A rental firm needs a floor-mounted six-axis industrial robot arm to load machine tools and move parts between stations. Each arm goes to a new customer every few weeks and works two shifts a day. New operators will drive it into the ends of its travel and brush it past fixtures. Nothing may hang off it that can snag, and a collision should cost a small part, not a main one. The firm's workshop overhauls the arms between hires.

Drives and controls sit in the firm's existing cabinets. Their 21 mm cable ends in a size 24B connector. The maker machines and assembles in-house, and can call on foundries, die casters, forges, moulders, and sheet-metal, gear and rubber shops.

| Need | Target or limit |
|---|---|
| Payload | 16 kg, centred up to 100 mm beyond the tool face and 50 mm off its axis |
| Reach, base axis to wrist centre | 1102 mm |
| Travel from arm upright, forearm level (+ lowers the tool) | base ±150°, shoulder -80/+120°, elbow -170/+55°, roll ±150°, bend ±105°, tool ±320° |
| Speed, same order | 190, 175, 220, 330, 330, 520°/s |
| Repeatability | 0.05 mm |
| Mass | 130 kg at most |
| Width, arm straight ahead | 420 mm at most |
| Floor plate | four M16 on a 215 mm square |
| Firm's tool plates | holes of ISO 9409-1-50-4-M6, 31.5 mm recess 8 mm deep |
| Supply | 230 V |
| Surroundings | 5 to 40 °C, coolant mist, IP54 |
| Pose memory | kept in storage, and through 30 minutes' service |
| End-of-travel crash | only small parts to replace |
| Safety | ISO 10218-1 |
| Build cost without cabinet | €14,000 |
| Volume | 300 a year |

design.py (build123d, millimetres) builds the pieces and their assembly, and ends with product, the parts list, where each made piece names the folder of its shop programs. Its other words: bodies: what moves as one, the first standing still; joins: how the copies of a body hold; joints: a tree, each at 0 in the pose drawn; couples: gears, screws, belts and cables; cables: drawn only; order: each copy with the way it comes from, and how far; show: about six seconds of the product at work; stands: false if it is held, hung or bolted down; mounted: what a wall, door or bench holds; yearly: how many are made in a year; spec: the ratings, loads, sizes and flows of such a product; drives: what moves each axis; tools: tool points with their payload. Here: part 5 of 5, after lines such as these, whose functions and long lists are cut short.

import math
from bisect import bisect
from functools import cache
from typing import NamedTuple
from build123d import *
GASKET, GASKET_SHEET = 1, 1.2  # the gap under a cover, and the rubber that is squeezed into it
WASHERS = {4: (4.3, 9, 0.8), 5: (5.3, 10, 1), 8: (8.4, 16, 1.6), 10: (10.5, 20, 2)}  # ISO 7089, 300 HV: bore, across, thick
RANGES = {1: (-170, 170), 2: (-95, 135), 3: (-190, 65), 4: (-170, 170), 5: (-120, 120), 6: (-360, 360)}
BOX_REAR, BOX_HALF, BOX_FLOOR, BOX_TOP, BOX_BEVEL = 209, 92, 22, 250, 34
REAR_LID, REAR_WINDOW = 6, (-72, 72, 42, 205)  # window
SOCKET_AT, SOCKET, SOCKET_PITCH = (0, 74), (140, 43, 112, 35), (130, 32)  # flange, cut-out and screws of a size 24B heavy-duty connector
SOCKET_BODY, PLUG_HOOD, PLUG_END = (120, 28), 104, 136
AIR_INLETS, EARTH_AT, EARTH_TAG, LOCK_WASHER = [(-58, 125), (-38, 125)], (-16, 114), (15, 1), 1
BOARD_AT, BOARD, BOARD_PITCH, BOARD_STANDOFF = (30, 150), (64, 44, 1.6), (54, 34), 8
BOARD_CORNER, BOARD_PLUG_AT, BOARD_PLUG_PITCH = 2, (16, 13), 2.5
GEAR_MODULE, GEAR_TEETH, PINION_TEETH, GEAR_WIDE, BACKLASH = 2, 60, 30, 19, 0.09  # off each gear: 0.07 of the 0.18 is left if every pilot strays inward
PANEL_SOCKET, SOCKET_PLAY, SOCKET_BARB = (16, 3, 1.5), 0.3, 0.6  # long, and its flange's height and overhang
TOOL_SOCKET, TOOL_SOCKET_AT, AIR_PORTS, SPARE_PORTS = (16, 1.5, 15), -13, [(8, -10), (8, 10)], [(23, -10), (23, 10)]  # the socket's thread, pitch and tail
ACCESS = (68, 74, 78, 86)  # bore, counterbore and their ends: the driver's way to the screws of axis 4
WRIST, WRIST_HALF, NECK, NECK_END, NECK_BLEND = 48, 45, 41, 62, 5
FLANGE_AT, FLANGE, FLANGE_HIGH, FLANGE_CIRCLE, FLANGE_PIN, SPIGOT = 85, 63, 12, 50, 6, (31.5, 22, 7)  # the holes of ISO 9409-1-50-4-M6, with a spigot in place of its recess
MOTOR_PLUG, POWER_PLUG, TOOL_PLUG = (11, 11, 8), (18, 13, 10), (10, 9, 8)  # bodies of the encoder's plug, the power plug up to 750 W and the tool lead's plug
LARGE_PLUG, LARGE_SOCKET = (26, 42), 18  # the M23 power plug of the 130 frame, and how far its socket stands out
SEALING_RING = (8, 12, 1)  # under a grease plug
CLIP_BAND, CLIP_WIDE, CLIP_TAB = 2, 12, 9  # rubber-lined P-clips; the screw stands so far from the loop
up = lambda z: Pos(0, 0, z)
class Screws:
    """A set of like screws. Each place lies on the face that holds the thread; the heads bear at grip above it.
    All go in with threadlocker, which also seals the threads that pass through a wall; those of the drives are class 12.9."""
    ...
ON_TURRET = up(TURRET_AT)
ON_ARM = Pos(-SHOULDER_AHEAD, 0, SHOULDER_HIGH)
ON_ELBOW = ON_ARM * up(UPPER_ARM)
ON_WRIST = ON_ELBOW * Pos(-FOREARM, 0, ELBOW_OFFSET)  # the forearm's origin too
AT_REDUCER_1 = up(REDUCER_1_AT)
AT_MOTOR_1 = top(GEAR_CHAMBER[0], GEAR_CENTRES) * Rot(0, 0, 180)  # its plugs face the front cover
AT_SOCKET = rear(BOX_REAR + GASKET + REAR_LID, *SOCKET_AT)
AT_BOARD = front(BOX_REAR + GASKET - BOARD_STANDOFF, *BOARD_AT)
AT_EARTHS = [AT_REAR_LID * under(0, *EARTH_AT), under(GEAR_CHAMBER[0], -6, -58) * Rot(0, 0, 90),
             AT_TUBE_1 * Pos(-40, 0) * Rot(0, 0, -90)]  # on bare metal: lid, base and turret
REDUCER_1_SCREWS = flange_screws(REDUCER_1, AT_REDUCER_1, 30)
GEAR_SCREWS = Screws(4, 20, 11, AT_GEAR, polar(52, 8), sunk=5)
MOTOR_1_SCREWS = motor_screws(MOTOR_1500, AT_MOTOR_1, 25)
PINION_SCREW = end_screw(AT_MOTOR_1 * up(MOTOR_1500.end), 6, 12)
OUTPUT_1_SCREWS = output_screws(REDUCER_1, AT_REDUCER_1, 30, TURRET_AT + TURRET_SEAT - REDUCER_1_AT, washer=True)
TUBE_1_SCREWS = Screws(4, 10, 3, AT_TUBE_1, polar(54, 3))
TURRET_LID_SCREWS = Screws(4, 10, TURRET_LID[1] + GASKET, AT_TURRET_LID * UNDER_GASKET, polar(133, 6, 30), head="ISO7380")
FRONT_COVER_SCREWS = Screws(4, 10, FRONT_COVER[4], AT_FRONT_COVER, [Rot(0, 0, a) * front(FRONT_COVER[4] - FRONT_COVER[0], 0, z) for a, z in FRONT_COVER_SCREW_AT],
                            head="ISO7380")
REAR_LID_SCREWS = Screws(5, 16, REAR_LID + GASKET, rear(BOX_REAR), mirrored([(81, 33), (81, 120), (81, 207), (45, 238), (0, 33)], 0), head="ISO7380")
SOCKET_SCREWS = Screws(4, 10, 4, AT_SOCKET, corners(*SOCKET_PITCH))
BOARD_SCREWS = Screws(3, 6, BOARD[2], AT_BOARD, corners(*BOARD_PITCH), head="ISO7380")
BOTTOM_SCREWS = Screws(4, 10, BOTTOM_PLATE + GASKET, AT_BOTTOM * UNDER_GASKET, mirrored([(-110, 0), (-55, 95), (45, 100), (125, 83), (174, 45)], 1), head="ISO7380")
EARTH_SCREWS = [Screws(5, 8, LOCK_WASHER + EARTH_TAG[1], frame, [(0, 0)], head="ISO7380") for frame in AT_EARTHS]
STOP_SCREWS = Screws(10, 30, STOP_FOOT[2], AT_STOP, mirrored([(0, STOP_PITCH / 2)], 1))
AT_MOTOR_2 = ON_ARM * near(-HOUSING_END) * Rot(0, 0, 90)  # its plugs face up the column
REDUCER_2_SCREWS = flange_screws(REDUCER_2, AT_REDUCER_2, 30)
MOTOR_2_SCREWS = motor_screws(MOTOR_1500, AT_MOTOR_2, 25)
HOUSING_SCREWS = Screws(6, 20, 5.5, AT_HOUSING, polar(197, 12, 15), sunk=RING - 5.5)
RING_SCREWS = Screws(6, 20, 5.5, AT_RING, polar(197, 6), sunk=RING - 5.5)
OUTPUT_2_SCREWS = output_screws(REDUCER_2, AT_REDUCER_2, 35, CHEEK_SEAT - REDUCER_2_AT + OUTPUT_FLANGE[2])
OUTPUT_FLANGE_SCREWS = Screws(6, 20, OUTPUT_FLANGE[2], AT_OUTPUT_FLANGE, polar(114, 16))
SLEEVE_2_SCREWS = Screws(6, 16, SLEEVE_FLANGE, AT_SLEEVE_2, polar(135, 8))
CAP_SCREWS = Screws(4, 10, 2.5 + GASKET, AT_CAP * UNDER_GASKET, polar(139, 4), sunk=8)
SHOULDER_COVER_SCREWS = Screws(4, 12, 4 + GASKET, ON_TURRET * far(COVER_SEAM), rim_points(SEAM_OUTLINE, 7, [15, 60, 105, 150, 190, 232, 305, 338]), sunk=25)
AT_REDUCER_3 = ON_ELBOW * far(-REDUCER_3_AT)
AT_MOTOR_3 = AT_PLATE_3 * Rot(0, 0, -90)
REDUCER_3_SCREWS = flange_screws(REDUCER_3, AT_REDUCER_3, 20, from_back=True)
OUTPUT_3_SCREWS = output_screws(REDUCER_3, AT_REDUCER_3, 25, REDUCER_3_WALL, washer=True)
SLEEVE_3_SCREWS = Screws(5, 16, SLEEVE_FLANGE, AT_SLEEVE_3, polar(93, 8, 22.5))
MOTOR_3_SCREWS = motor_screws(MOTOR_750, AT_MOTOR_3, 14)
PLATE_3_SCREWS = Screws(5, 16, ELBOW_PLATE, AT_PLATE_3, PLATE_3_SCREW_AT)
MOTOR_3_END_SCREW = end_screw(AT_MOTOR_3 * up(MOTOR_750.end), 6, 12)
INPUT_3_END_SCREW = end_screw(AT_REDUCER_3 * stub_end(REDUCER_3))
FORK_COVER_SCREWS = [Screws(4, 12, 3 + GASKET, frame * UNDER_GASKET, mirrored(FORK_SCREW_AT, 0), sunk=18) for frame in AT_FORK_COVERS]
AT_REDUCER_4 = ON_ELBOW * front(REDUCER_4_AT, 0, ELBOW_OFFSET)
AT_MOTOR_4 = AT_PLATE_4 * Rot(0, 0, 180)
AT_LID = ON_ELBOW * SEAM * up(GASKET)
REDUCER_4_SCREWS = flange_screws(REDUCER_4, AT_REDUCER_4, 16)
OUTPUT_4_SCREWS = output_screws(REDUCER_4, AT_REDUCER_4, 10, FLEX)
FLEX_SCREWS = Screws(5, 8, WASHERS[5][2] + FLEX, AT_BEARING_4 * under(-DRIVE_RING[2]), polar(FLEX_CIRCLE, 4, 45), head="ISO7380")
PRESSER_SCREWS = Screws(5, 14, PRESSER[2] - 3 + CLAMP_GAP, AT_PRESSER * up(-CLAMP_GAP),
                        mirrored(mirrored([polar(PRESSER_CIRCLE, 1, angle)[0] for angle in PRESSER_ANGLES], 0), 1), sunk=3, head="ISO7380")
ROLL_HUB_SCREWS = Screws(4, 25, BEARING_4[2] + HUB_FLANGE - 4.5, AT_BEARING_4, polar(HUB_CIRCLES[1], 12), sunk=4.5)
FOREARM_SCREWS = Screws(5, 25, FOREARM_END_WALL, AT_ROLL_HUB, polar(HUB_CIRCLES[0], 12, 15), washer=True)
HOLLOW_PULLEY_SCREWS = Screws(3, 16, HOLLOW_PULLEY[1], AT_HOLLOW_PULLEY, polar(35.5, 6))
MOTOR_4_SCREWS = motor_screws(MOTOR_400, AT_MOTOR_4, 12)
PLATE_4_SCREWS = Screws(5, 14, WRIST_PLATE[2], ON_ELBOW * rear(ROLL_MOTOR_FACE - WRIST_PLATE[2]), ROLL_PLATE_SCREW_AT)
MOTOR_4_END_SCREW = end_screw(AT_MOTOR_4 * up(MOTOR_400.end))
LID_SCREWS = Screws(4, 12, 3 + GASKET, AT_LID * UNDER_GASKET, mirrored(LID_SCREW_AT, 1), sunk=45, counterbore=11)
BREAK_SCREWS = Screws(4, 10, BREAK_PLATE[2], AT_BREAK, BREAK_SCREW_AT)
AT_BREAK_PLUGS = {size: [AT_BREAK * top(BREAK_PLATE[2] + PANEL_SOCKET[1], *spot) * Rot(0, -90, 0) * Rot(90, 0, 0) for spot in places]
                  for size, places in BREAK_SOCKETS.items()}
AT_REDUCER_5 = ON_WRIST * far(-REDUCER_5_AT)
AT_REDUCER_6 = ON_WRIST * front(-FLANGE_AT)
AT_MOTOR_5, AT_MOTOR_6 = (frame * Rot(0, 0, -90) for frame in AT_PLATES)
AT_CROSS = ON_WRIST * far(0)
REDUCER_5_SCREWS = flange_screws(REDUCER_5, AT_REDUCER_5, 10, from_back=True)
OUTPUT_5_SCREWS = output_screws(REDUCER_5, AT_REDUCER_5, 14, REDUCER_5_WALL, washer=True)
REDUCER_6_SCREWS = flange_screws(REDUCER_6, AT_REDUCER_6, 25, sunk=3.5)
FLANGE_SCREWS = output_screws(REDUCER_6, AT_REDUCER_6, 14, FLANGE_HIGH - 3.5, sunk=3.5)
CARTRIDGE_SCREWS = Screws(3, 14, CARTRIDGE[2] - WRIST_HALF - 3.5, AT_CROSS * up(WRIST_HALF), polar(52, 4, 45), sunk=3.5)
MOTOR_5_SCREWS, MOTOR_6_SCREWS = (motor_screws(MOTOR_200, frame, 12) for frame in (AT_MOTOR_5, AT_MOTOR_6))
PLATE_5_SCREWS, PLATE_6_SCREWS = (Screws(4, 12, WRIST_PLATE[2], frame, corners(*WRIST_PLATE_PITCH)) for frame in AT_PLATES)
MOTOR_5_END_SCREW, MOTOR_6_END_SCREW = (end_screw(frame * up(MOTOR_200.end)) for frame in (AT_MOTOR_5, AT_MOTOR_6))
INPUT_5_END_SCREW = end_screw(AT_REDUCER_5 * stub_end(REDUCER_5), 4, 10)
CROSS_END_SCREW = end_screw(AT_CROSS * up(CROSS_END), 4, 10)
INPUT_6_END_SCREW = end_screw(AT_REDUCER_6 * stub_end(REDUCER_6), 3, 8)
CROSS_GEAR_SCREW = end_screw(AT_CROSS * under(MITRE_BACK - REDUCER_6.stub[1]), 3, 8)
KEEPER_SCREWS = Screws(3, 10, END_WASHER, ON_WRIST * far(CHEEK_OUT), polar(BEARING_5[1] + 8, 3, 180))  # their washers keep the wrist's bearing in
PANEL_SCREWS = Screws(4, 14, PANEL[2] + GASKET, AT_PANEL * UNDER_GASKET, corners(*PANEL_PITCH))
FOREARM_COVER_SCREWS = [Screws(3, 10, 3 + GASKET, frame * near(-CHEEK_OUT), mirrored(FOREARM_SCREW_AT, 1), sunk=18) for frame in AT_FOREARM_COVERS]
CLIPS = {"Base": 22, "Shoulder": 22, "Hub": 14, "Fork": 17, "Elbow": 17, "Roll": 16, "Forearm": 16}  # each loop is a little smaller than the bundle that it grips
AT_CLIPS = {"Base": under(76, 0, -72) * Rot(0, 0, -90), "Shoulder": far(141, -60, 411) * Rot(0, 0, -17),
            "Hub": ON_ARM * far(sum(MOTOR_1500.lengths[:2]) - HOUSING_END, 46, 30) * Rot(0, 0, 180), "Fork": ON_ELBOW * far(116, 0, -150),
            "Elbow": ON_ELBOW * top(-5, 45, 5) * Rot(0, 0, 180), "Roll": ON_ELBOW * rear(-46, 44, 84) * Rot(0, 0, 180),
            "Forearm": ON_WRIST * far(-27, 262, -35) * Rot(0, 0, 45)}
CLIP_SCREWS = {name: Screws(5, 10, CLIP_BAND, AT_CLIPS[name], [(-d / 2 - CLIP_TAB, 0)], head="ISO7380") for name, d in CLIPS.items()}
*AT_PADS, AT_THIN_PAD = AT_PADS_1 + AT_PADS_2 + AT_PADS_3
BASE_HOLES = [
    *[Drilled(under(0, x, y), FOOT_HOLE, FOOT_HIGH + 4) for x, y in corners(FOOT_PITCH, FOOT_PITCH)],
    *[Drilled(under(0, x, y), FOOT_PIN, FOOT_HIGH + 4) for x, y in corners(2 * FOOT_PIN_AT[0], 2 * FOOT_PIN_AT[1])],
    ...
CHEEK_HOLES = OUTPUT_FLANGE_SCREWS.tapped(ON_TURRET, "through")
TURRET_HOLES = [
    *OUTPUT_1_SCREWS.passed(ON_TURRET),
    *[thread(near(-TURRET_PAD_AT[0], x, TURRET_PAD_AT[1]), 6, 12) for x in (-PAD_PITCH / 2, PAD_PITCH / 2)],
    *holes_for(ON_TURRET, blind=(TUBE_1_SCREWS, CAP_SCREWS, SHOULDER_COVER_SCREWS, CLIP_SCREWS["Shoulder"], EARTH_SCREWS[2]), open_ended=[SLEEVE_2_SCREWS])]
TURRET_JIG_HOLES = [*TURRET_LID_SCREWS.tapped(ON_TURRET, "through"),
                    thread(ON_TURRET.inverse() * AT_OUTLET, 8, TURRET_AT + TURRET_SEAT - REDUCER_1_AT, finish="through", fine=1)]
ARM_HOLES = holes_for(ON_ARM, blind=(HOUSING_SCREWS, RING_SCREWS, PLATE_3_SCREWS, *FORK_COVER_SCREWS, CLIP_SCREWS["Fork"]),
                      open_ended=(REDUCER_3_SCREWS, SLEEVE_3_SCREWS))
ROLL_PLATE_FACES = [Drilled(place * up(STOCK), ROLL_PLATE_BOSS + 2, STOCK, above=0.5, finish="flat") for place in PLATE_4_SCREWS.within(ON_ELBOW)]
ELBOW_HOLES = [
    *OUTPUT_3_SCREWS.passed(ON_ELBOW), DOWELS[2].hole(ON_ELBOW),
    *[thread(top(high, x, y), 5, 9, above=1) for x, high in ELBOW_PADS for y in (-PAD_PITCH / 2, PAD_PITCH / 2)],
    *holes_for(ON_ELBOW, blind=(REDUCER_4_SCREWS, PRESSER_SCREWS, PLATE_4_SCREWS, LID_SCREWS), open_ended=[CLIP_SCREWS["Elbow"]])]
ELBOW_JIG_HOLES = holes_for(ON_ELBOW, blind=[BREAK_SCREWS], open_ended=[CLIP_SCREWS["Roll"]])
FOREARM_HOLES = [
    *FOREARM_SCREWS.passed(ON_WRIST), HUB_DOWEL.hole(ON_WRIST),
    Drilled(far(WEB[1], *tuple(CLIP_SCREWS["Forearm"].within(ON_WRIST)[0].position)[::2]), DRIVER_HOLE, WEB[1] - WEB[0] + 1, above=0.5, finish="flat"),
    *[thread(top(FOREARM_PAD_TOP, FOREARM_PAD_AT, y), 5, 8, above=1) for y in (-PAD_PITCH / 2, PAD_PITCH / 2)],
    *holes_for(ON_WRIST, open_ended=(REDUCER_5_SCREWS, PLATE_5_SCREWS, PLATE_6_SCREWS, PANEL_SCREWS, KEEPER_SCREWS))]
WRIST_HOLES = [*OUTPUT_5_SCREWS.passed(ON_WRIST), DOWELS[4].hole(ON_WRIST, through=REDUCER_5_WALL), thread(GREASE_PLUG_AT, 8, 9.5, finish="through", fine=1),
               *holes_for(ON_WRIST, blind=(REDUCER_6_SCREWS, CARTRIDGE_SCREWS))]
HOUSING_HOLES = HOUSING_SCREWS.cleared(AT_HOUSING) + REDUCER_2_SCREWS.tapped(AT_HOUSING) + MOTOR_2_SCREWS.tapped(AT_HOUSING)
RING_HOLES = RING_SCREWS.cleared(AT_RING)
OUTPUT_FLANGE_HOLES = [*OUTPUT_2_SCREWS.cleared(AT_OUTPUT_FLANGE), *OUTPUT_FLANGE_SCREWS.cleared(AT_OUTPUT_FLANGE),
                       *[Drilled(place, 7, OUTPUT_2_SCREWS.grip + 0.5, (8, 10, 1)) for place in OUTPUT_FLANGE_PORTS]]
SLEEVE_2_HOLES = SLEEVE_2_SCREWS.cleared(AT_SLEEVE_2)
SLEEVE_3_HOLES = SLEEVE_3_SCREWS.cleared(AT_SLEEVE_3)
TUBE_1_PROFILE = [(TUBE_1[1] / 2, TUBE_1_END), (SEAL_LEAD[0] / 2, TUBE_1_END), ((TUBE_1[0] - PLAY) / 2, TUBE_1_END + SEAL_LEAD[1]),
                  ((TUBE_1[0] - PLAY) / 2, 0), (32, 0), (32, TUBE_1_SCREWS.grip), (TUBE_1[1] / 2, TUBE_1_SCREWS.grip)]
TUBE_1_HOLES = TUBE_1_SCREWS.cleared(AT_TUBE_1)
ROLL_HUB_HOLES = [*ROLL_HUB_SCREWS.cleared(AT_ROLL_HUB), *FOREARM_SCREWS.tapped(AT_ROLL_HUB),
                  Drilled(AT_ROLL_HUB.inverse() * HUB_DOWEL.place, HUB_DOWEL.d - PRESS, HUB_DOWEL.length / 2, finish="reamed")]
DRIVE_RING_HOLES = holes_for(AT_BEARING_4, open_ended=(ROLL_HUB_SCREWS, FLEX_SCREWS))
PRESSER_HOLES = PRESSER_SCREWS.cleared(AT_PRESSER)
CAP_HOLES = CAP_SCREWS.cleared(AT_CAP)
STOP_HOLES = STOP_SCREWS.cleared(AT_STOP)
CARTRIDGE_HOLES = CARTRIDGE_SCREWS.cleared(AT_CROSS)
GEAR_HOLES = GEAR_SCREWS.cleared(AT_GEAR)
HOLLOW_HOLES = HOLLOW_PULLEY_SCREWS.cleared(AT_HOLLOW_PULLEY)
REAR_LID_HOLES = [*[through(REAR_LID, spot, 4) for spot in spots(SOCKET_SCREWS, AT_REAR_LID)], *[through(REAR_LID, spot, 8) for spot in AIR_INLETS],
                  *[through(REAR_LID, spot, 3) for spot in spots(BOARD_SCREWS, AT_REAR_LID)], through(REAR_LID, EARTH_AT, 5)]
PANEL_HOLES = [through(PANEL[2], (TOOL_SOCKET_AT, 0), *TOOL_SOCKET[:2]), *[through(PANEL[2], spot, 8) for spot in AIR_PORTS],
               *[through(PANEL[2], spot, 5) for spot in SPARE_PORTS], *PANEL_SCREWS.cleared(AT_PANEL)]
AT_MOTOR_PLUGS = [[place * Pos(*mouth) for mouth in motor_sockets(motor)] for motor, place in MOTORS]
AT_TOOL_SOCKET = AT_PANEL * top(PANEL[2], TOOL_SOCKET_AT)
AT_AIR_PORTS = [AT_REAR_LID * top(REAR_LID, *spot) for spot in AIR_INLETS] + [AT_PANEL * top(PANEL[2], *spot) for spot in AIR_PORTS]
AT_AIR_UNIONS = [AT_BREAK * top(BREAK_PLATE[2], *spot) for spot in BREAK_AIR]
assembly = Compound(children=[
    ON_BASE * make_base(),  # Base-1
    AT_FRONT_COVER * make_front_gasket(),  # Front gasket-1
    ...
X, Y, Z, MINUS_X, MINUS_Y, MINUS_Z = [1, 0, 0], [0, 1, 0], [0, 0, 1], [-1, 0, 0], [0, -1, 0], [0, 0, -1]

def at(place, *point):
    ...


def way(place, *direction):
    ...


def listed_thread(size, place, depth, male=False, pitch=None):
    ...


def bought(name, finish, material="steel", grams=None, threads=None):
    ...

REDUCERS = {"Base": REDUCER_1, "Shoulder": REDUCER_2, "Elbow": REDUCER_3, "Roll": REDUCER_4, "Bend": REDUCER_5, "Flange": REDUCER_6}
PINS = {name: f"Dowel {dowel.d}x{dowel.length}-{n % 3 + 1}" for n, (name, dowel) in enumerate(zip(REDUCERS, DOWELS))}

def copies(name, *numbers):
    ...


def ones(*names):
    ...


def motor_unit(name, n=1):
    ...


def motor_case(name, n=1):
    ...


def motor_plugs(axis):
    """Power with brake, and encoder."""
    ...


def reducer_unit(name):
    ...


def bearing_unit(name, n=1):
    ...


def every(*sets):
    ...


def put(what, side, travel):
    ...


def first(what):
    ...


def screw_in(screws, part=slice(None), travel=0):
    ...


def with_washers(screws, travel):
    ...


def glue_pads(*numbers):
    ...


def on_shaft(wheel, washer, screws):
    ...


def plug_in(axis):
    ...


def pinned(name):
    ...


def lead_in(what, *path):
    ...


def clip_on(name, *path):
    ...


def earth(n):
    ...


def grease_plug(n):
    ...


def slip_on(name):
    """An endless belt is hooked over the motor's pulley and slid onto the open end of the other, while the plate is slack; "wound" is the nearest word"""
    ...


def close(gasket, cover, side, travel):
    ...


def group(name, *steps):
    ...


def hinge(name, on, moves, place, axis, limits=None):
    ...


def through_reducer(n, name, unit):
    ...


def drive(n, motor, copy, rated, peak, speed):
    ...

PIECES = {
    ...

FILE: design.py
    "Tool socket": bought("circular panel connector, 12 pins, A-coded, 30 V 1.5 A, mounting thread M16 x 1.5 with O-ring, with cap", "nickel", "brass", 22,
                          [listed_thread(TOOL_SOCKET[0], up(0), 10, True, TOOL_SOCKET[1])]),
    "Air port": bought("bulkhead push-in fitting M8 for 4 mm tube", "nickel", "brass", None, [listed_thread(8, up(0), 6, True)]),
    "Blanking screw": {"bought": "ISO4026 M5x5", "finish": "stainless steel"},
    "Grease plug": bought("screw plug DIN 908 M8 x 1", "zinc steel", "steel", None, [listed_thread(8, up(0), 8, True, 1)]),
    "Taper plug": bought("taper plug DIN 906 M8 x 1", "zinc steel", "steel", None, [listed_thread(8, up(0), 8, True, 1)]),
    "Flex spacer": {"bought": "ISO7089 M5", "finish": "zinc steel"},
    **{f"Washer M{size}": {"bought": f"ISO7089 M{size}", "finish": "zinc steel"} for size in WASHERS},
    "Sealing ring": bought("sealing ring DIN 7603 A {} x {} x {}".format(*SEALING_RING), "copper", "copper"),
    "Access plug": bought(f"nylon snap-in blanking plug for a {ACCESS[0]} hole", "white plastic", "PA6"),
    "Standoff": bought("hexagon standoff M3 x 8, male and female", "brass", "brass", None,
                       [listed_thread(3, up(0), REAR_LID, True), listed_thread(3, up(BOARD_STANDOFF), BOARD_STANDOFF - 2)]),
    **{f"{name} cable clamp": bought(f"rubber-lined P-clip {d}, 12 wide, for M5", "black rubber") for name, d in CLIPS.items()},
    **{f"Dowel {size}": {"bought": f"ISO2338 {size}", "finish": "steel"} for size in ("6x16", "4x8")},
    "Motor plug": bought("keyed and screened encoder plug with latch, 7 ways, 30 V 1 A", "black plastic", "PBT-GF30"),
    "Power plug": bought("keyed servo power and brake plug with latch, 6 ways, 600 V 9 A", "orange plastic", "PBT-GF30"),
    "Tool lead plug": bought("keyed signal plug with latch, 12 ways, 30 V 2 A", "black plastic", "PBT-GF30"),
    "Encoder socket": bought("keyed and screened encoder socket, snap-in for a 3 mm panel, 7 ways, 30 V 1 A", "black plastic", "PBT-GF30"),
    "Power socket": bought("keyed servo power and brake socket, finger-proof, snap-in for a 3 mm panel, 6 ways, 600 V 9 A", "orange plastic", "PBT-GF30"),
    "Tool lead socket": bought("keyed signal socket, snap-in for a 3 mm panel, 12 ways, 30 V 2 A", "black plastic", "PBT-GF30"),
    "Large power plug": bought("servo power and brake plug M23, 6 ways, 630 V 30 A", "nickel", "zinc", 90),
    "Earth tag": bought("ring terminal M5 for 2.5 mm2", "tin", "copper"),
    "Lock washer": bought("serrated lock washer DIN 6798 A 5.3", "zinc steel"),
    **{screws.piece: {"bought": screws.kind, "finish": "zinc steel"} for screws in Screws.every}}

HUB_PIN = "Dowel 4x8-4"
BREAK_PAIRS = [*zip(copies("Power plug", 5, 6), copies("Power socket", 1, 2)), *zip(copies("Motor plug", 7, 8), copies("Encoder socket", 1, 2)),
               ones("Tool lead plug", "Tool lead socket")]
WRIST_PLUGS, WRIST_SOCKETS = (list(side) for side in zip(*BREAK_PAIRS))

BODIES = {
    "base": ones("Base"),
    "axis 1 rotor": [*ones("Large motor rotor", "Pinion", "End washer 28"), *every(PINION_SCREW)],
    "axis 1 input": [*ones("Base reducer input", "Centre gear"), *every(GEAR_SCREWS)],
    "turret": [*ones("Turret", "Base reducer output", "Base tube", "Turret gasket", "Turret lid", "Output flange", "Shoulder reducer output", "Cap gasket",
                     "Shoulder cap", "Shoulder sleeve", "Shoulder bearing inner", "Shoulder gasket", "Shoulder cover"),
               "Shoulder cable clamp-1", "Lock washer-3", "Earth tag-3", PINS["Base"], PINS["Shoulder"], *copies("Stop pad", 3, 4),
               *copies("Sealing ring", 3, 4, 5), *copies("Grease plug", 3, 4, 5),
               *every(CLIP_SCREWS["Shoulder"], EARTH_SCREWS[2], OUTPUT_1_SCREWS, TUBE_1_SCREWS, TURRET_LID_SCREWS, OUTPUT_2_SCREWS, OUTPUT_FLANGE_SCREWS, SLEEVE_2_SCREWS,
                      CAP_SCREWS, SHOULDER_COVER_SCREWS)],
    "axis 2 input": ["Large motor rotor-2", "Shoulder reducer input-1"],
    "upper arm": [*ones("Upper arm", "Drive housing", "Shoulder reducer case", "Bearing ring", "Shoulder bearing outer", "Shoulder seal", "Elbow reducer case",
                        "Elbow sleeve", "Elbow bearing inner", "Elbow motor plate", "Elbow belt", "Hub cable clamp", "Fork cable clamp"),
                  "Stop pad-5", "Thin stop pad-1", *copies("Sealing ring", 6, 7), *copies("Grease plug", 6, 7),
                  *motor_case("Large", 2), *motor_case("Elbow"), *motor_plugs(2), *motor_plugs(3), *copies("Fork gasket", 1, 2), *copies("Fork cover", 1, 2),
                  *every(REDUCER_2_SCREWS, MOTOR_2_SCREWS, HOUSING_SCREWS, RING_SCREWS, REDUCER_3_SCREWS, SLEEVE_3_SCREWS, MOTOR_3_SCREWS, PLATE_3_SCREWS,
                         *FORK_COVER_SCREWS, CLIP_SCREWS["Hub"], CLIP_SCREWS["Fork"])],
    "axis 3 rotor": [*ones("Elbow motor rotor", "Elbow motor pulley", "End washer 25"), *every(MOTOR_3_END_SCREW)],
    "axis 3 input": [*ones("Elbow reducer input", "Elbow pulley", "End washer 20"), *every(INPUT_3_END_SCREW)],
    "elbow": [*ones("Elbow housing", "Lid gasket", "Elbow lid", "Elbow reducer output", "Elbow bearing outer", "Elbow seal", "Roll reducer case", "Roll motor plate",
                    "Roll belt", "Roll bearing outer", "Presser ring", "Connector plate", "Elbow cable clamp", "Roll cable clamp"), PINS["Elbow"],
              *motor_case("Roll"), *motor_plugs(4), *WRIST_PLUGS, *WRIST_SOCKETS, *copies("Air port", 5, 6),
              *every(OUTPUT_3_SCREWS, REDUCER_4_SCREWS, PRESSER_SCREWS, MOTOR_4_SCREWS, PLATE_4_SCREWS, BREAK_SCREWS, LID_SCREWS, CLIP_SCREWS["Elbow"],
                     CLIP_SCREWS["Roll"])],
    "axis 4 rotor": [*ones("Roll motor rotor", "Roll motor pulley"), "End washer 20-2", *every(MOTOR_4_END_SCREW)],
    "axis 4 input": [*ones("Roll reducer input", "Hollow pulley"), *every(HOLLOW_PULLEY_SCREWS)],
    "forearm": [*ones("Forearm", "Roll reducer output", "Roll tube", "Forearm cable clamp", "Access plug", "Panel gasket", "Utility panel", "Tool socket", "Bend belt",
                      "Twist belt", "Bend reducer case", "Wrist bearing outer", "Flex plate", "Drive ring", "Roll bearing inner", "Roll hub", "Roll stop"),
                PINS["Roll"], HUB_PIN, *copies("Flex spacer", 1, 2, 3, 4), *copies("Roll buffer", 1, 2),
                *motor_case("Wrist", 1), *motor_case("Wrist", 2), *motor_plugs(5), *motor_plugs(6), *copies("Air port", 3, 4), *copies("End washer 11", 3, 4, 5),
                *[f"{name}-{n}" for name in ("Forearm gasket", "Forearm cover", "Blanking screw", "Wrist motor plate") for n in (1, 2)],
                *every(OUTPUT_4_SCREWS, REDUCER_5_SCREWS, MOTOR_5_SCREWS, MOTOR_6_SCREWS, PLATE_5_SCREWS, PLATE_6_SCREWS, PANEL_SCREWS, *FOREARM_COVER_SCREWS,
                       FLEX_SCREWS, ROLL_HUB_SCREWS, FOREARM_SCREWS, KEEPER_SCREWS, CLIP_SCREWS["Forearm"])],
    "axis 5 rotor": ["Wrist motor rotor-1", "Wrist motor pulley-1", "End washer 20-3", *every(MOTOR_5_END_SCREW)],
    "axis 5 input": [*ones("Bend reducer input", "Wrist pulley", "End washer 16"), *every(INPUT_5_END_SCREW)],
    "wrist": [*ones("Wrist body", "Sealing ring", "Grease plug", "Bend reducer output", "Cross cartridge", "Wrist bearing inner", "Flange reducer case"),
              PINS["Bend"],
              *copies("Cross bearing outer", 1, 2), *every(OUTPUT_5_SCREWS, CARTRIDGE_SCREWS, REDUCER_6_SCREWS)],
    "axis 6 rotor": ["Wrist motor rotor-2", "Wrist motor pulley-2", "End washer 20-4", *every(MOTOR_6_END_SCREW)],
    "cross shaft": [*ones("Cross shaft", "Mitre gear", "End washer 11"), "Wrist pulley-2", "End washer 16-2", *copies("Cross bearing inner", 1, 2),
                    *every(CROSS_END_SCREW, CROSS_GEAR_SCREW)],
    "axis 6 input": ["Flange reducer input-1", "Mitre gear-2", "End washer 11-2", *every(INPUT_6_END_SCREW)],
    "flange": [*ones("Tool flange", "Flange reducer output"), PINS["Flange"], *every(FLANGE_SCREWS)]}

PRESSED = [ones("Tube seal", "Base"), ones("Shoulder bearing outer", "Bearing ring"), ones("Shoulder seal", "Bearing ring"),
           ones("Elbow bearing outer", "Elbow housing"), ones("Elbow seal", "Elbow housing"),
           ones("Roll tube", "Roll hub"), [HUB_PIN, "Roll hub-1"], ones("Wrist bearing outer", "Forearm"), ones("Wrist bearing inner", "Cross cartridge"),
           *[[pin, f"{name} reducer output-1"] for name, pin in PINS.items()],
           *[[f"Cross bearing {ring}-{n}", seat] for ring, seat in (("outer", "Cross cartridge-1"), ("inner", "Cross shaft-1")) for n in (1, 2)]]

PLUGGED = [ones("Supply plug", "Supply socket"), *BREAK_PAIRS,
           *[[plug, motor_unit(*motor)[2 if plug.startswith("Large") else 3]]
             for axis, motor in enumerate((("Large", 1), ("Large", 2), ("Elbow", 1), ("Roll", 1), ("Wrist", 1), ("Wrist", 2))) for plug in motor_plugs(axis + 1)]]
GLUED = [[f"Stop pad-{2 * n + k}", f"{name}-1"] for n, name in enumerate(("Stop post", "Turret")) for k in (1, 2)]
GLUED += [[name, "Upper arm-1"] for name in ("Stop pad-5", "Thin stop pad-1")]
GLUED += [[buffer, "Forearm-1"] for buffer in copies("Roll buffer", 1, 2)]
SNAPPED = [ones("Access plug", "Forearm"), *[[socket, "Connector plate-1"] for socket in WRIST_SOCKETS]]

# The pilots of reducers and motors that close a grease chamber go in on flange sealant.
# Both harnesses come made up. Each plug is seated, and each clip shut, once its leads lie there.
ORDER = [
    first("Base-1"), put("Tube seal-1", Z, 100), put("Stop post-1", Z, 45), screw_in(STOP_SCREWS), *glue_pads(1, 2), put("Taper plug-1", MINUS_Y, 15), *grease_plug(1),
    group("base reducer", *pinned("Base"), put("Centre gear-1", MINUS_Z, 30), screw_in(GEAR_SCREWS)), put("@base reducer", Z, 90), screw_in(REDUCER_1_SCREWS),
    group("base motor", first(motor_unit("Large", 1)), *on_shaft("Pinion-1", "End washer 28-1", PINION_SCREW)), put("@base motor", MINUS_Z, 240),
    screw_in(MOTOR_1_SCREWS),
    put("Turret-1", Z, 40), *with_washers(OUTPUT_1_SCREWS, 80), put("Base tube-1", Z, 200), screw_in(TUBE_1_SCREWS), *grease_plug(2), *glue_pads(3, 4),
    # The main harness goes in at the rear box, up the tube and out at the turret's far cheek.
    plug_in(1), *earth(1), *clip_on("Base"), *earth(2), *close("Turret gasket-1", "Turret lid-1", Z, 20), screw_in(TURRET_LID_SCREWS),

    *[group(f"{name.lower()} reducer", *pinned(name)) for name in ("Elbow", "Bend")],
    group("shoulder drive", first("Drive housing-1"), put(motor_unit("Large", 2), Y, 50), screw_in(MOTOR_2_SCREWS),
          put(reducer_unit("Shoulder"), MINUS_Y, 70), screw_in(REDUCER_2_SCREWS)),
    group("shoulder bearing", first("Bearing ring-1"), put(bearing_unit("Shoulder"), Y, 35), put("Shoulder seal-1", Y, 15)),
    group("arm", first("Upper arm-1"), put("@shoulder drive", MINUS_Y, 210), screw_in(HOUSING_SCREWS), put("@shoulder bearing", Y, 25), screw_in(RING_SCREWS),
          *glue_pads(5), put("Thin stop pad-1", way(AT_THIN_PAD), 8)),
    put("@arm", Z, 240), put(PINS["Shoulder"], MINUS_Y, 70), put("Output flange-1", MINUS_Y, 70), screw_in(OUTPUT_2_SCREWS), screw_in(OUTPUT_FLANGE_SCREWS),
    put("Shoulder sleeve-1", Y, 70), screw_in(SLEEVE_2_SCREWS), *grease_plug(3), *grease_plug(4),
    # It goes on through the shoulder's sleeve and up the column.
    lead_in(motor_plugs(2)[:1], [0, 0, 190], [0, 120, 0]), *clip_on("Hub", [0, 4, 0], [0, 0, 14], [-40, 0, 0], [0, 140, 0]),
    lead_in(motor_plugs(2)[1:], [0, 0, 7], [0, 140, 0]), *clip_on("Shoulder"),

    group("roll reducer", *pinned("Roll"), put("Hollow pulley-1", X, 20), screw_in(HOLLOW_PULLEY_SCREWS)),
    group("roll coupling", first("Drive ring-1"), put(copies("Flex spacer", 1, 2, 3, 4), X, 10), put("Flex plate-1", X, 10), screw_in(FLEX_SCREWS)),
    group("roll hub", first("Roll hub-1"), put("Roll tube-1", X, 25), put(HUB_PIN, MINUS_X, 15)),
    group("elbow", first("Elbow housing-1"), put(bearing_unit("Elbow"), Y, 30), put("Elbow seal-1", Y, 15), put("@roll reducer", MINUS_X, 110),
          screw_in(REDUCER_4_SCREWS), put("@roll coupling", MINUS_X, 45), screw_in(OUTPUT_4_SCREWS), put(bearing_unit("Roll"), MINUS_X, 30),
          put("Presser ring-1", MINUS_X, 15), screw_in(PRESSER_SCREWS), put("@roll hub", MINUS_X, 115), screw_in(ROLL_HUB_SCREWS)),
    put("@elbow", Z, 190), put("@elbow reducer", MINUS_Y, 70), screw_in(REDUCER_3_SCREWS), *with_washers(OUTPUT_3_SCREWS, 200), put("Elbow sleeve-1", Y, 60),
    screw_in(SLEEVE_3_SCREWS), *grease_plug(5), *grease_plug(6), *on_shaft("Elbow pulley-1", "End washer 20-1", INPUT_3_END_SCREW),
    group("elbow motor", first(motor_unit("Elbow")), put("Elbow motor plate-1", MINUS_Y, 40), screw_in(MOTOR_3_SCREWS),
          *on_shaft("Elbow motor pulley-1", "End washer 25-1", MOTOR_3_END_SCREW)),
    put("@elbow motor", MINUS_Y, 170), slip_on("Elbow"), screw_in(PLATE_3_SCREWS),
    # It goes on through the elbow's sleeve, and ends in the connector plate.
    lead_in(motor_plugs(3), [7 * v for v in way(AT_MOTOR_3, *X)], [0, 15, 0], [0, 130, 130]), *clip_on("Fork"), *clip_on("Elbow", [0, 0, 150]),
    group("roll motor", first(motor_unit("Roll")), put("Roll motor plate-1", MINUS_X, 35), screw_in(MOTOR_4_SCREWS),
          *on_shaft("Roll motor pulley-1", "End washer 20-2", MOTOR_4_END_SCREW)),
    lead_in(["@roll motor"], [8, 0, 0], [0, 0, 110]), slip_on("Roll"), screw_in(PLATE_4_SCREWS), plug_in(4),
    group("connector plate", first("Connector plate-1"), put(WRIST_SOCKETS, Z, 20), put(copies("Air port", 5, 6), Z, 20)),
    put("@connector plate", Z, 90), screw_in(BREAK_SCREWS),

    group("forearm", first("Forearm-1"), put(copies("Roll buffer", 1, 2), X, 25), put("Roll stop-1", X, 25)),
    put("@forearm", MINUS_X, 30), *with_washers(FOREARM_SCREWS, 400), put("Access plug-1", MINUS_X, 150),
    put("Wrist body-1", MINUS_X, 120), put("@bend reducer", MINUS_Y, 45), screw_in(REDUCER_5_SCREWS), *with_washers(OUTPUT_5_SCREWS, 90),
    group("flange reducer", *pinned("Flange"), *on_shaft("Mitre gear-2", "End washer 11-2", INPUT_6_END_SCREW)),
    put("@flange reducer", MINUS_X, 70), screw_in(REDUCER_6_SCREWS), put("Tool flange-1", MINUS_X, 15), screw_in(FLANGE_SCREWS),
    # The outer bearing is pressed on the shaft first. The inner one goes on last, by both its rings, while the shaft's end stands on the anvil.
    group("cross spindle", first("Cross shaft-1"), put(bearing_unit("Cross", 2), MINUS_Y, 50)),
    group("cross shaft", first("Cross cartridge-1"), put("@cross spindle", Y, 60), put(bearing_unit("Cross", 1), MINUS_Y, 20),
          *on_shaft("Mitre gear-1", "End washer 11-1", CROSS_GEAR_SCREW)),
    put("@cross shaft", Y, 70), screw_in(CARTRIDGE_SCREWS), put(bearing_unit("Wrist"), Y, 25),
    put(copies("End washer 11", 3, 4, 5), Y, 15), screw_in(KEEPER_SCREWS), *grease_plug(0),
    *on_shaft("Wrist pulley-1", "End washer 16-1", INPUT_5_END_SCREW), *on_shaft("Wrist pulley-2", "End washer 16-2", CROSS_END_SCREW),
    group("panel", first("Utility panel-1"), put("Tool socket-1", Z, 20), put([*copies("Air port", 3, 4), *copies("Blanking screw", 1, 2)], Z, 20)),
    # The wrist harness is drawn through the roll tube lead by lead, the two power leads first.
    *close("Panel gasket-1", "@panel", Z, 25), screw_in(PANEL_SCREWS), *clip_on("Forearm", [0, 5, 0], [-30, 0, 40], [0, -90, 0]), *clip_on("Roll"),
    group("bend motor", first(motor_unit("Wrist", 1)), put("Wrist motor plate-1", MINUS_Y, 35), screw_in(MOTOR_5_SCREWS),
          *on_shaft("Wrist motor pulley-1", "End washer 20-3", MOTOR_5_END_SCREW)),
    put("@bend motor", MINUS_Y, 140), slip_on("Bend"), screw_in(PLATE_5_SCREWS),
    group("twist motor", first(motor_unit("Wrist", 2)), put("Wrist motor plate-2", Y, 35), screw_in(MOTOR_6_SCREWS),
          *on_shaft("Wrist motor pulley-2", "End washer 20-4", MOTOR_6_END_SCREW)),
    put("@twist motor", Y, 140), slip_on("Twist"), screw_in(PLATE_6_SCREWS),
    plug_in(5), plug_in(6), put(WRIST_PLUGS, Z, 12),

    *[step for n, side in ((1, MINUS_Y), (2, Y)) for step in (*close(f"Forearm gasket-{n}", f"Forearm cover-{n}", side, 30), screw_in(FOREARM_COVER_SCREWS[n - 1]),
                                                              *close(f"Fork gasket-{n}", f"Fork cover-{n}", side, 30), screw_in(FORK_COVER_SCREWS[n - 1]))],
    *close("Lid gasket-1", "Elbow lid-1", way(AT_LID), 60), screw_in(LID_SCREWS), *close("Cap gasket-1", "Shoulder cap-1", MINUS_Y, 20), screw_in(CAP_SCREWS),
    *close("Shoulder gasket-1", "Shoulder cover-1", Y, 20), screw_in(SHOULDER_COVER_SCREWS),
    *close("Front gasket-1", "Front cover-1", MINUS_X, 25), screw_in(FRONT_COVER_SCREWS, slice(3)), screw_in(FRONT_COVER_SCREWS, slice(3, 6)),
    *close("Bottom gasket-1", "Bottom plate-1", MINUS_Z, 20), screw_in(BOTTOM_SCREWS),
    group("rear lid", first("Rear lid-1"), put("Supply socket-1", X, 20), screw_in(SOCKET_SCREWS), put(copies("Air port", 1, 2), X, 20),
          put(copies("Standoff", 1, 2, 3, 4), MINUS_X, 15),
          put("Battery board-1", MINUS_X, 15), screw_in(BOARD_SCREWS), *earth(0)),
    *close("Rear gasket-1", "@rear lid", X, 35), screw_in(REAR_LID_SCREWS), put("Supply plug-1", X, 20)]

# The electrics. The cabinet, with the breaker and the fuses, is left out; all reaches the arm through the supply cable and the socket in the rear lid.
#   Motor rails: six 230 V three-phase outputs of the cabinet's drives, with protective earth.
#     Axes 1 and 2, 1.5 kW: 7.5 A, 22 A peak, on 4 x 1.5 mm2. Axis 3, 750 W: 4.2 A, 13 A peak, on 4 x 0.75 mm2.
#     Axis 4, 400 W: 2.8 A, 8.4 A peak; axes 5 and 6, 200 W: 1.6 A, 4.8 A peak; each on 4 x 0.5 mm2.
#   Brake rail: 24 V, 3.5 A in all, switched by each drive's brake output; one more pair in each motor cable.
#   Encoder rail: 5 V, 0.15 A each, from the drives; a screened cable of three pairs each: supply, serial data, battery.
#   Battery rail: 3.6 V, under 1 mA, from the cell on the battery board through its resistor and diode to the socket, and on to the encoders;
#     a 0.47 F capacitor holds it up for 40 minutes while the cell is changed. The encoders of motors 5 and 6 each have 0.1 F of their own for when
#     their leads are parted; it charges from the encoder rail through a resistor, and a diode keeps it from drawing on the battery rail.
#   The socket's six module bays: two for one 20-way 16 A module (18 phases); one 12-way for the brakes; one 12-way for the tool; two screened 20-way
#     for the encoders' 24 supply and data cores. Earth goes by its frame. Each motor's thermal protector is read by its encoder.
#   Earth: 2.5 mm2 from the socket to the rear lid, the base and the turret; upper arm, elbow and forearm by the earth cores of their motors.
#   Tool rail: 24 V, 1.5 A, and ten signals from the cabinet to the tool socket; two air tubes run from the rear lid to the panel.
#   The leads of motors 5 and 6, the tool lead and the air tubes part at the connector plate under the elbow's lid, with the sockets on the live side.
#     Unplugged there, the wrist harness comes away with the forearm, and the roll belt slips off over its end.
#   The stop buttons on cabinet and pendant cut the drives' torque on two channels and drop the brakes.
SOCKET_BACK = BOX_REAR + GASKET + REAR_LID - 12
POWER_D, ENCODER_D, TOOL_D, AIR_D = (8, 8, 6.5, 5.5, 5.5, 5.5), 4.5, 5, 4
# Where each line lies in the bundle; a motor has power and encoder. The bundle is 16.5 across into the forearm, 17.6 up the arm and 22.7 from the base.
TOOL_LANE, AIR_LANES, EARTH_LANE = (3.7, -4.4), [(2.2, 0.5), (-1.7, -0.4)], (11, -1.3)
MOTOR_LANES = {2: [(1.3, -11.4), (7.5, -10.9)], 3: [(9.3, -5.7), (-6.3, -6.8)], 4: [(6.9, -0.2), (-5.2, 2.2)], 5: [(-0.6, 4.3), (4.4, 4.1)], 6: [(-1.5, -5.3), (-5.5, -2.3)]}
HUB_LANES = {2: [(-3.2, 0), (1.1, -4.7)], 3: [(4, 0), (1.1, 4.7)]}


def clamped(body, name, sense=1):
    return body, at(AT_CLIPS[name], 0, 0, CLIP_BAND + CLIPS[name] / 2), way(AT_CLIPS[name], 0, sense, 0)


# A stretch: the middle of its bundle among the lanes, and its stations: body, place and direction.
TO_SHOULDER = ((1.5, -4.1), [
    ("base", (SOCKET_BACK, *SOCKET_AT), MINUS_X), ("base", (167, 13, 111), [-0.1, 0.3, 1]), ("base", (171, -17, 172), [0, -1, 0.1]), ("base", (172, -56, 115), MINUS_Z),
    ("base", (135, -58, 50), [-1, 0, -0.1]), ("base", (60, -66, 50), [-1, -0.1, 0.1]), clamped("base", "Base", -1), ("base", (-64, -48, 80), [-0.5, 0.65, 0.55]),
    ("base", (-52, -8, 128), [0.7, 0.4, 0.55]), ("base", (0, 0, 182), Z), ("turret", (0, 0, 306), Z), ("turret", (-4, 38, 341), [-0.2, 1, 0]),
    ("turret", (-27, 102, 342), [-0.2, 1, 0.1]), ("turret", (-42, 145, 364), [-0.2, 0.5, 0.8]), clamped("turret", "Shoulder")])
TO_ELBOW = ((0.8, -0.6), [
    ("turret", (-80, 150, 470), [-0.35, -0.3, 0.9]), ("turret", (-98, 119, 504), [-0.3, -0.8, 0.5]), ("upper arm", (-120, 77, 547), [-0.2, -0.5, 0.8]),
    ("upper arm", (-123, 44, 585), [0, -0.4, 0.9]), ("upper arm", (-112, 34, 660), [0.2, 0.1, 1]), ("upper arm", (-88, 78, 755), [0.1, 0.55, 0.85]),
    clamped("upper arm", "Fork"), ("upper arm", (-85, 132, 972), Z), ("upper arm", (-85, 99, 1010), MINUS_Y), ("elbow", (-96, 21, 995), [-0.1, -1, -0.2]),
    ("elbow", (-70, -38, 990), [0.9, -0.1, 0.3]), clamped("elbow", "Elbow", -1)])
TO_PLATE = ((0, 0), [("elbow", (-48, 31, 1026), [-0.4, 0.5, 0.7])])
TO_FOREARM = ((0, 0), [
    ("elbow", (-121, 44, 1100), MINUS_Z), clamped("elbow", "Roll"), ("elbow", (-91, 44, 1034), [0.5, -0.8, -0.4]), ("elbow", (-88, 4, 1039), [-0.5, -0.7, 0.3]),
    ("elbow", (-145, 0, 1055), MINUS_X), ("forearm", (-256, 0, 1055), MINUS_X), ("forearm", (-300, 17, 1084), [-0.4, -0.2, 1]),
    ("forearm", (-299, -15, 1111), [0.3, -0.8, 0]), ("forearm", (-274, -43, 1064), [0.1, 0.4, -0.8]), clamped("forearm", "Forearm", -1)])
WRIST_TWIST = 49  # of the wrist harness's lanes in its first clip
# Each of its lines arches from the connector plate to that clip: the crowns of the motors' power and encoder leads, the tool lead and the air tubes.
MOTOR_CROWNS = {5: [([-106, 33, 1123], [-0.8, 0.3, -0.1]), ([-104, 40, 1120], [-1, -0.3, -0.2])], 6: [([-74, 61, 1132], [-1, 0.2, 0.2]), ([-111, 26, 1135], [-0.8, 0.6, -0.1])]}
TOOL_CROWN, AIR_CROWNS = ([-86, 55, 1128], MINUS_X), [([-88, 42, 1136], [-0.9, 0.1, 0.4]), ([-85, 46, 1128], [-1, 0.1, 0.2])]
AIR_TAILS = [[([-352, -20, 1007], [-0.6, -0.6, -0.3]), ([-390, -25, 1045], [-0.1, 0.2, 1])], [([-356, -13, 1010], [-0.6, 0.7, -0.3]), ([-393, -6, 1045], [-0.3, -0.3, 0.9])]]
# The leads of motors 2 and 3 go once round under the shoulder's cover, and through the sleeve to a clamp on the back of motor 2.
TO_HUB = ((0, 0), [
    ("turret", (-50, 161, 456), [0.7, 0.1, 0.7]), ("turret", (-24, 164, 505), [-0.2, 0, 1]), ("turret", (-85, 164, 560), MINUS_X),
    ("turret", (-142, 162, 505), MINUS_Z), ("turret", (-116, 128, 466), [0.6, -0.8, -0.2]), ("upper arm", (-64, 96, 468), [0.9, -0.3, 0.3]),
    clamped("upper arm", "Hub", -1), ("upper arm", (-43, 50, 575), [-0.1, -0.6, 0.8])])
# By motor: its body, the stretches that its leads share, and the points from there to its power and to its encoder plug.
LEADS = {
    1: ("base", 0, [((SOCKET_BACK, 46, SOCKET_AT[1]), MINUS_X), ((169, 62, 97), [-0.5, 0.5, 0.7]), ((110, 78, 104), [-1, -0.1, -0.2]), ((-29, 67, 85), [-1, -0.2, 0]),
                    ((-65, 26, 85), [0.1, -1, 0])],
        [((SOCKET_BACK, 30, SOCKET_AT[1]), MINUS_X), ((174, 46, 61), [-0.9, 0.2, -0.4]), ((60, 58, 50), [-1, -0.2, 0]), ((20, 28, 56), MINUS_Y)]),
    2: ("upper arm", 1, [((-31, 33, 632), [-0.4, 0.1, 0.9]), ((-60, 39, 649), [-1, 0.2, -0.1])], [((-57, 46, 593), [-0.9, 0.3, 0.2])]),
    3: ("upper arm", 1, [((-62, 13, 660), [-0.1, -0.1, 1])], [((-45, 12, 660), [-0.1, -0.1, 1])]),
    4: ("elbow", 2, [((-25, 69, 1036), [0.3, 0, 0.9])], [((-38, 38, 1073), [0.4, -0.2, 0.5])]),
    5: ("forearm", 2, [((-354, 19, 996), [-0.2, 1, 0.1])], [((-339, 9, 1001), [-0.1, 0.9, -0.3])]),
    6: ("forearm", 2, [((-394, -9, 1006), [-0.8, -0.1, -0.6]), ((-416, -28, 1000), [-0.3, -1, 0.2])],
        [((-393, -4, 1009), [-0.5, 0.1, -0.8]), ((-436, -27, 1003), [-0.3, -0.9, 0.2])])}
HARNESS = [TO_SHOULDER, TO_ELBOW]


def run(stretches, lane, twist=0):
    """One line's points along these stretches; the bundle bends without twisting."""
    points, side, last = [], None, None
    for (u, v), stations in stretches:
        for body, middle, direction in stations:
            ahead = Vector(direction).normalized()
            side = side - (last + ahead) * (side.dot(ahead) / (1 + last.dot(ahead))) if points else ahead.cross(Vector(Y)).normalized().rotate(Axis((0, 0, 0), ahead), twist)
            spot, last = Vector(middle) + side * (lane[0] - u) + ahead.cross(side) * (lane[1] - v), ahead
            points.append([body, [round(value, 1) for value in spot], direction])
    return points


def cable(d, finish, *points):
    return {"d": d, "finish": finish, "through": [list(point) for point in points]}


def barrel_of(n):
    return at(AT_EARTHS[n], 0, -EARTH_TAG[0], LOCK_WASHER + EARTH_TAG[1])


def earth_wire(*points):
    return cable(3, "yellow plastic", *points)


def parted(d, finish, lane, ends, crown, start, tail):
    """A line to the forearm as two cables: from its start in the base to one of its ends at the connector plate, and from the other over its crown to the clip, and on."""
    main, (below, above) = run([*HARNESS, TO_PLATE], lane), ends
    return [cable(d, finish, *start, *main[4 * len(start):], ("elbow", below, Z)),
            cable(d, finish, ("elbow", above, Z), ("elbow", *crown), *run([TO_FOREARM], lane, WRIST_TWIST), *tail)]


def plug_ends(size, n):
    return [at(AT_BREAK_PLUGS[size][n], x, 0, 0) for x in (-PANEL_SOCKET[0], size[2])]


def motor_cables(axis):
    """Power with brake, and encoder."""
    (body, stretches, *tails), leads = LEADS[axis], []
    for n, (size, d, finish) in enumerate(((POWER_PLUG, POWER_D[axis - 1], "orange rubber"), (MOTOR_PLUG, ENCODER_D, "green rubber"))):
        plug, long = AT_MOTOR_PLUGS[axis - 1][n], LARGE_PLUG[1] if axis < 3 and not n else size[2]
        tail = [*[(body, list(spot), direction) for spot, direction in tails[n]], (body, at(plug, long, 0, 0), way(plug, *MINUS_X))]
        if axis > 4:
            leads += parted(d, finish, MOTOR_LANES[axis][n], plug_ends(size, axis - 5), MOTOR_CROWNS[axis][n], [], tail)
        else:
            bundled = (run(HARNESS[:stretches], MOTOR_LANES[axis][n]) if stretches else []) + (run([TO_HUB], HUB_LANES[axis][n]) if axis in HUB_LANES else [])
            leads.append(cable(d, finish, *bundled, *tail))
    return leads


CABLES = [
    cable(21, "light grey rubber", ("base", at(AT_SOCKET, 0, 0, PLUG_END), X), ("base", [452, -42, SOCKET_AT[1]], [0.62, -0.78, 0]),
          ("base", [477, -160, SOCKET_AT[1]], [0.05, -1, 0])),
    *[lead for axis in LEADS for lead in motor_cables(axis)],
    *parted(TOOL_D, "black rubber", TOOL_LANE, plug_ends(TOOL_PLUG, 0), TOOL_CROWN, [],
            [("forearm", [-359, -16, 1007], [-0.8, -0.4, 0.3]), ("forearm", [-390, -18, 1045], [-0.4, -0.1, 0.9]), ("forearm", [-385, -7, 1086], [0.8, 0, 0.6]),
             ("forearm", at(AT_TOOL_SOCKET, 0, 0, -TOOL_SOCKET[2]), Z)]),
    *[tube for inlet, union, port, lane, crown, tail in zip(AT_AIR_PORTS[:2], AT_AIR_UNIONS, AT_AIR_PORTS[2:], AIR_LANES, AIR_CROWNS, AIR_TAILS)
      for tube in parted(AIR_D, "blue plastic", lane, [at(union, 0, 0, z) for z in (-15, 2)], crown, [("base", at(inlet, 0, 0, -15), MINUS_X)],
                         [*[("forearm", *point) for point in tail], ("forearm", at(port, -24, 0, -34), X), ("forearm", at(port, 0, 0, -15), Z)])],
    *[cable(1.6, finish, ("base", at(AT_BOARD, BOARD_PLUG_AT[0] + shift, BOARD_PLUG_AT[1], BOARD[2]), MINUS_X), ("base", [178, 40 - shift, 140], MINUS_Z),
            ("base", [SOCKET_BACK, 36 - shift, SOCKET_AT[1] + 12], X))
      for finish, shift in (("red plastic", -BOARD_PLUG_PITCH / 2), ("black plastic", BOARD_PLUG_PITCH / 2))],
    earth_wire(("base", [SOCKET_BACK, -30, SOCKET_AT[1] + 10], MINUS_X), ("base", [187, -26, 107], Z), ("base", barrel_of(0), [1, 0.1, -0.5])),
    earth_wire(("base", [SOCKET_BACK, -48, SOCKET_AT[1]], MINUS_X), ("base", [160, -77, 95], [-1, -0.2, 0.3]), ("base", [50, -76, 146], [-1, 0.1, 0.4]),
               ("base", barrel_of(1), [-0.3, 0.1, 1])),
    earth_wire(*run(HARNESS, EARTH_LANE)[:11], ("turret", [-30, -2, 338], MINUS_X), ("turret", barrel_of(2), MINUS_Z))]

product = {
    "name": "Six-axis industrial robot arm, 16 kg, 1102 mm",
    "yearly": 300,
    "pieces": PIECES,
    "bodies": BODIES,
    "joins": [*[[*pair, "press"] for pair in PRESSED + PLUGGED], *[[*pair, "glue"] for pair in GLUED], *[[*pair, "snap"] for pair in SNAPPED]],
    "joints": [
        hinge("axis 1", "base", "turret", ON_TURRET, Z, RANGES[1]), hinge("axis 1 input", "base", "axis 1 input", AT_REDUCER_1, Z),
        hinge("axis 1 rotor", "base", "axis 1 rotor", AT_MOTOR_1, Z),
        hinge("axis 2", "turret", "upper arm", ON_ARM, MINUS_Y, RANGES[2]), hinge("axis 2 input", "upper arm", "axis 2 input", AT_MOTOR_2, Y),
        hinge("axis 3", "upper arm", "elbow", ON_ELBOW, MINUS_Y, RANGES[3]), hinge("axis 3 input", "upper arm", "axis 3 input", AT_REDUCER_3, MINUS_Y),
        hinge("axis 3 rotor", "upper arm", "axis 3 rotor", AT_MOTOR_3, MINUS_Y),
        hinge("axis 4", "elbow", "forearm", AT_REDUCER_4, MINUS_X, RANGES[4]), hinge("axis 4 input", "elbow", "axis 4 input", AT_REDUCER_4, MINUS_X),
        hinge("axis 4 rotor", "elbow", "axis 4 rotor", AT_MOTOR_4, MINUS_X),
        hinge("axis 5", "forearm", "wrist", ON_WRIST, MINUS_Y, RANGES[5]), hinge("axis 5 input", "forearm", "axis 5 input", AT_REDUCER_5, MINUS_Y),
        hinge("axis 5 rotor", "forearm", "axis 5 rotor", AT_MOTOR_5, MINUS_Y),
        hinge("axis 6", "wrist", "flange", AT_REDUCER_6, MINUS_X, RANGES[6]), hinge("axis 6 input", "wrist", "axis 6 input", AT_REDUCER_6, MINUS_X),
        hinge("cross shaft", "wrist", "cross shaft", AT_CROSS * up(WRIST_HALF), Y), hinge("axis 6 rotor", "forearm", "axis 6 rotor", AT_MOTOR_6, Y)],
    "couples": [
        *[through_reducer(n + 1, *unit) for n, unit in enumerate(REDUCERS.items())],
        {"follows": "axis 1 rotor", "drive": "axis 1 input", "ratio": -GEAR_TEETH / PINION_TEETH, "between": ones("Pinion", "Centre gear")},
        {"follows": "axis 3 rotor", "drive": "axis 3 input", "between": ones("Elbow motor pulley", "Elbow pulley"), "belt": "Elbow belt-1"},
        {"follows": "axis 4 rotor", "drive": "axis 4 input", "between": ones("Roll motor pulley", "Hollow pulley"), "belt": "Roll belt-1"},
        {"follows": "axis 5 rotor", "drive": "axis 5 input", "between": ["Wrist motor pulley-1", "Wrist pulley-1"], "belt": "Bend belt-1"},
        {"follows": "cross shaft", "drive": "axis 6 input", "ratio": -1, "between": copies("Mitre gear", 1, 2)},
        {"follows": "axis 6 rotor", "drive": "cross shaft", "between": ["Wrist motor pulley-2", "Wrist pulley-2"],
         "belt": "Twist belt-1"}],  # it turns with axis 5 too, which the controller takes out
    # Each rating is the least of what motor and gearing give after their losses, and of what reducer and belt bear.
    # The peaks are for emergency stops. That of axis 3, with the payload 100 out from the flange, tilts the roll bearing with 420 N m, a fifth of its static rating.
    # The shoulder's motor lies inside the hub: to change it, the upper arm is lifted out of the turret.
    "drives": [drive(1, "Large", 1, 410, 1000, 220), drive(2, "Large", 2, 460, 1150, 200), drive(3, "Elbow", 1, 185, 560, 250),
               drive(4, "Roll", 1, 39, 90, 380), drive(5, "Wrist", 1, 35, 90, 380), {**drive(6, "Wrist", 2, 20, 44, 600), "with": "axis 5"}],
    "tools": [{"on": "Tool flange-1", "at": at(AT_REDUCER_6, 0, 0, FLANGE_HIGH), "payload_kg": 16}],
    "cables": CABLES,
    "order": ORDER,
    "show": [
        {"move": {"axis 1": 50, "axis 2": 25, "axis 3": -5, "axis 5": 70}, "seconds": 1.2},
        {"move": {"axis 2": 48, "axis 3": 2, "axis 5": 40, "axis 6": 90}, "seconds": 0.8},
        {"move": {"axis 2": 5, "axis 3": -25, "axis 5": 60}, "seconds": 0.8},
        {"move": {"axis 1": -125, "axis 2": -15, "axis 3": -10, "axis 4": 120, "axis 5": -60, "axis 6": -180}, "seconds": 1.5},
        {"move": {"axis 2": 42, "axis 3": -2, "axis 4": 0, "axis 5": 50, "axis 6": -270}, "seconds": 1},
        {"move": {f"axis {n}": 0 for n in range(1, 7)}, "seconds": 1.4}],
    "stands": False,
    "mounted": ["Base-1"],
    "spec": {"grams": 112000, "volts": 230}}
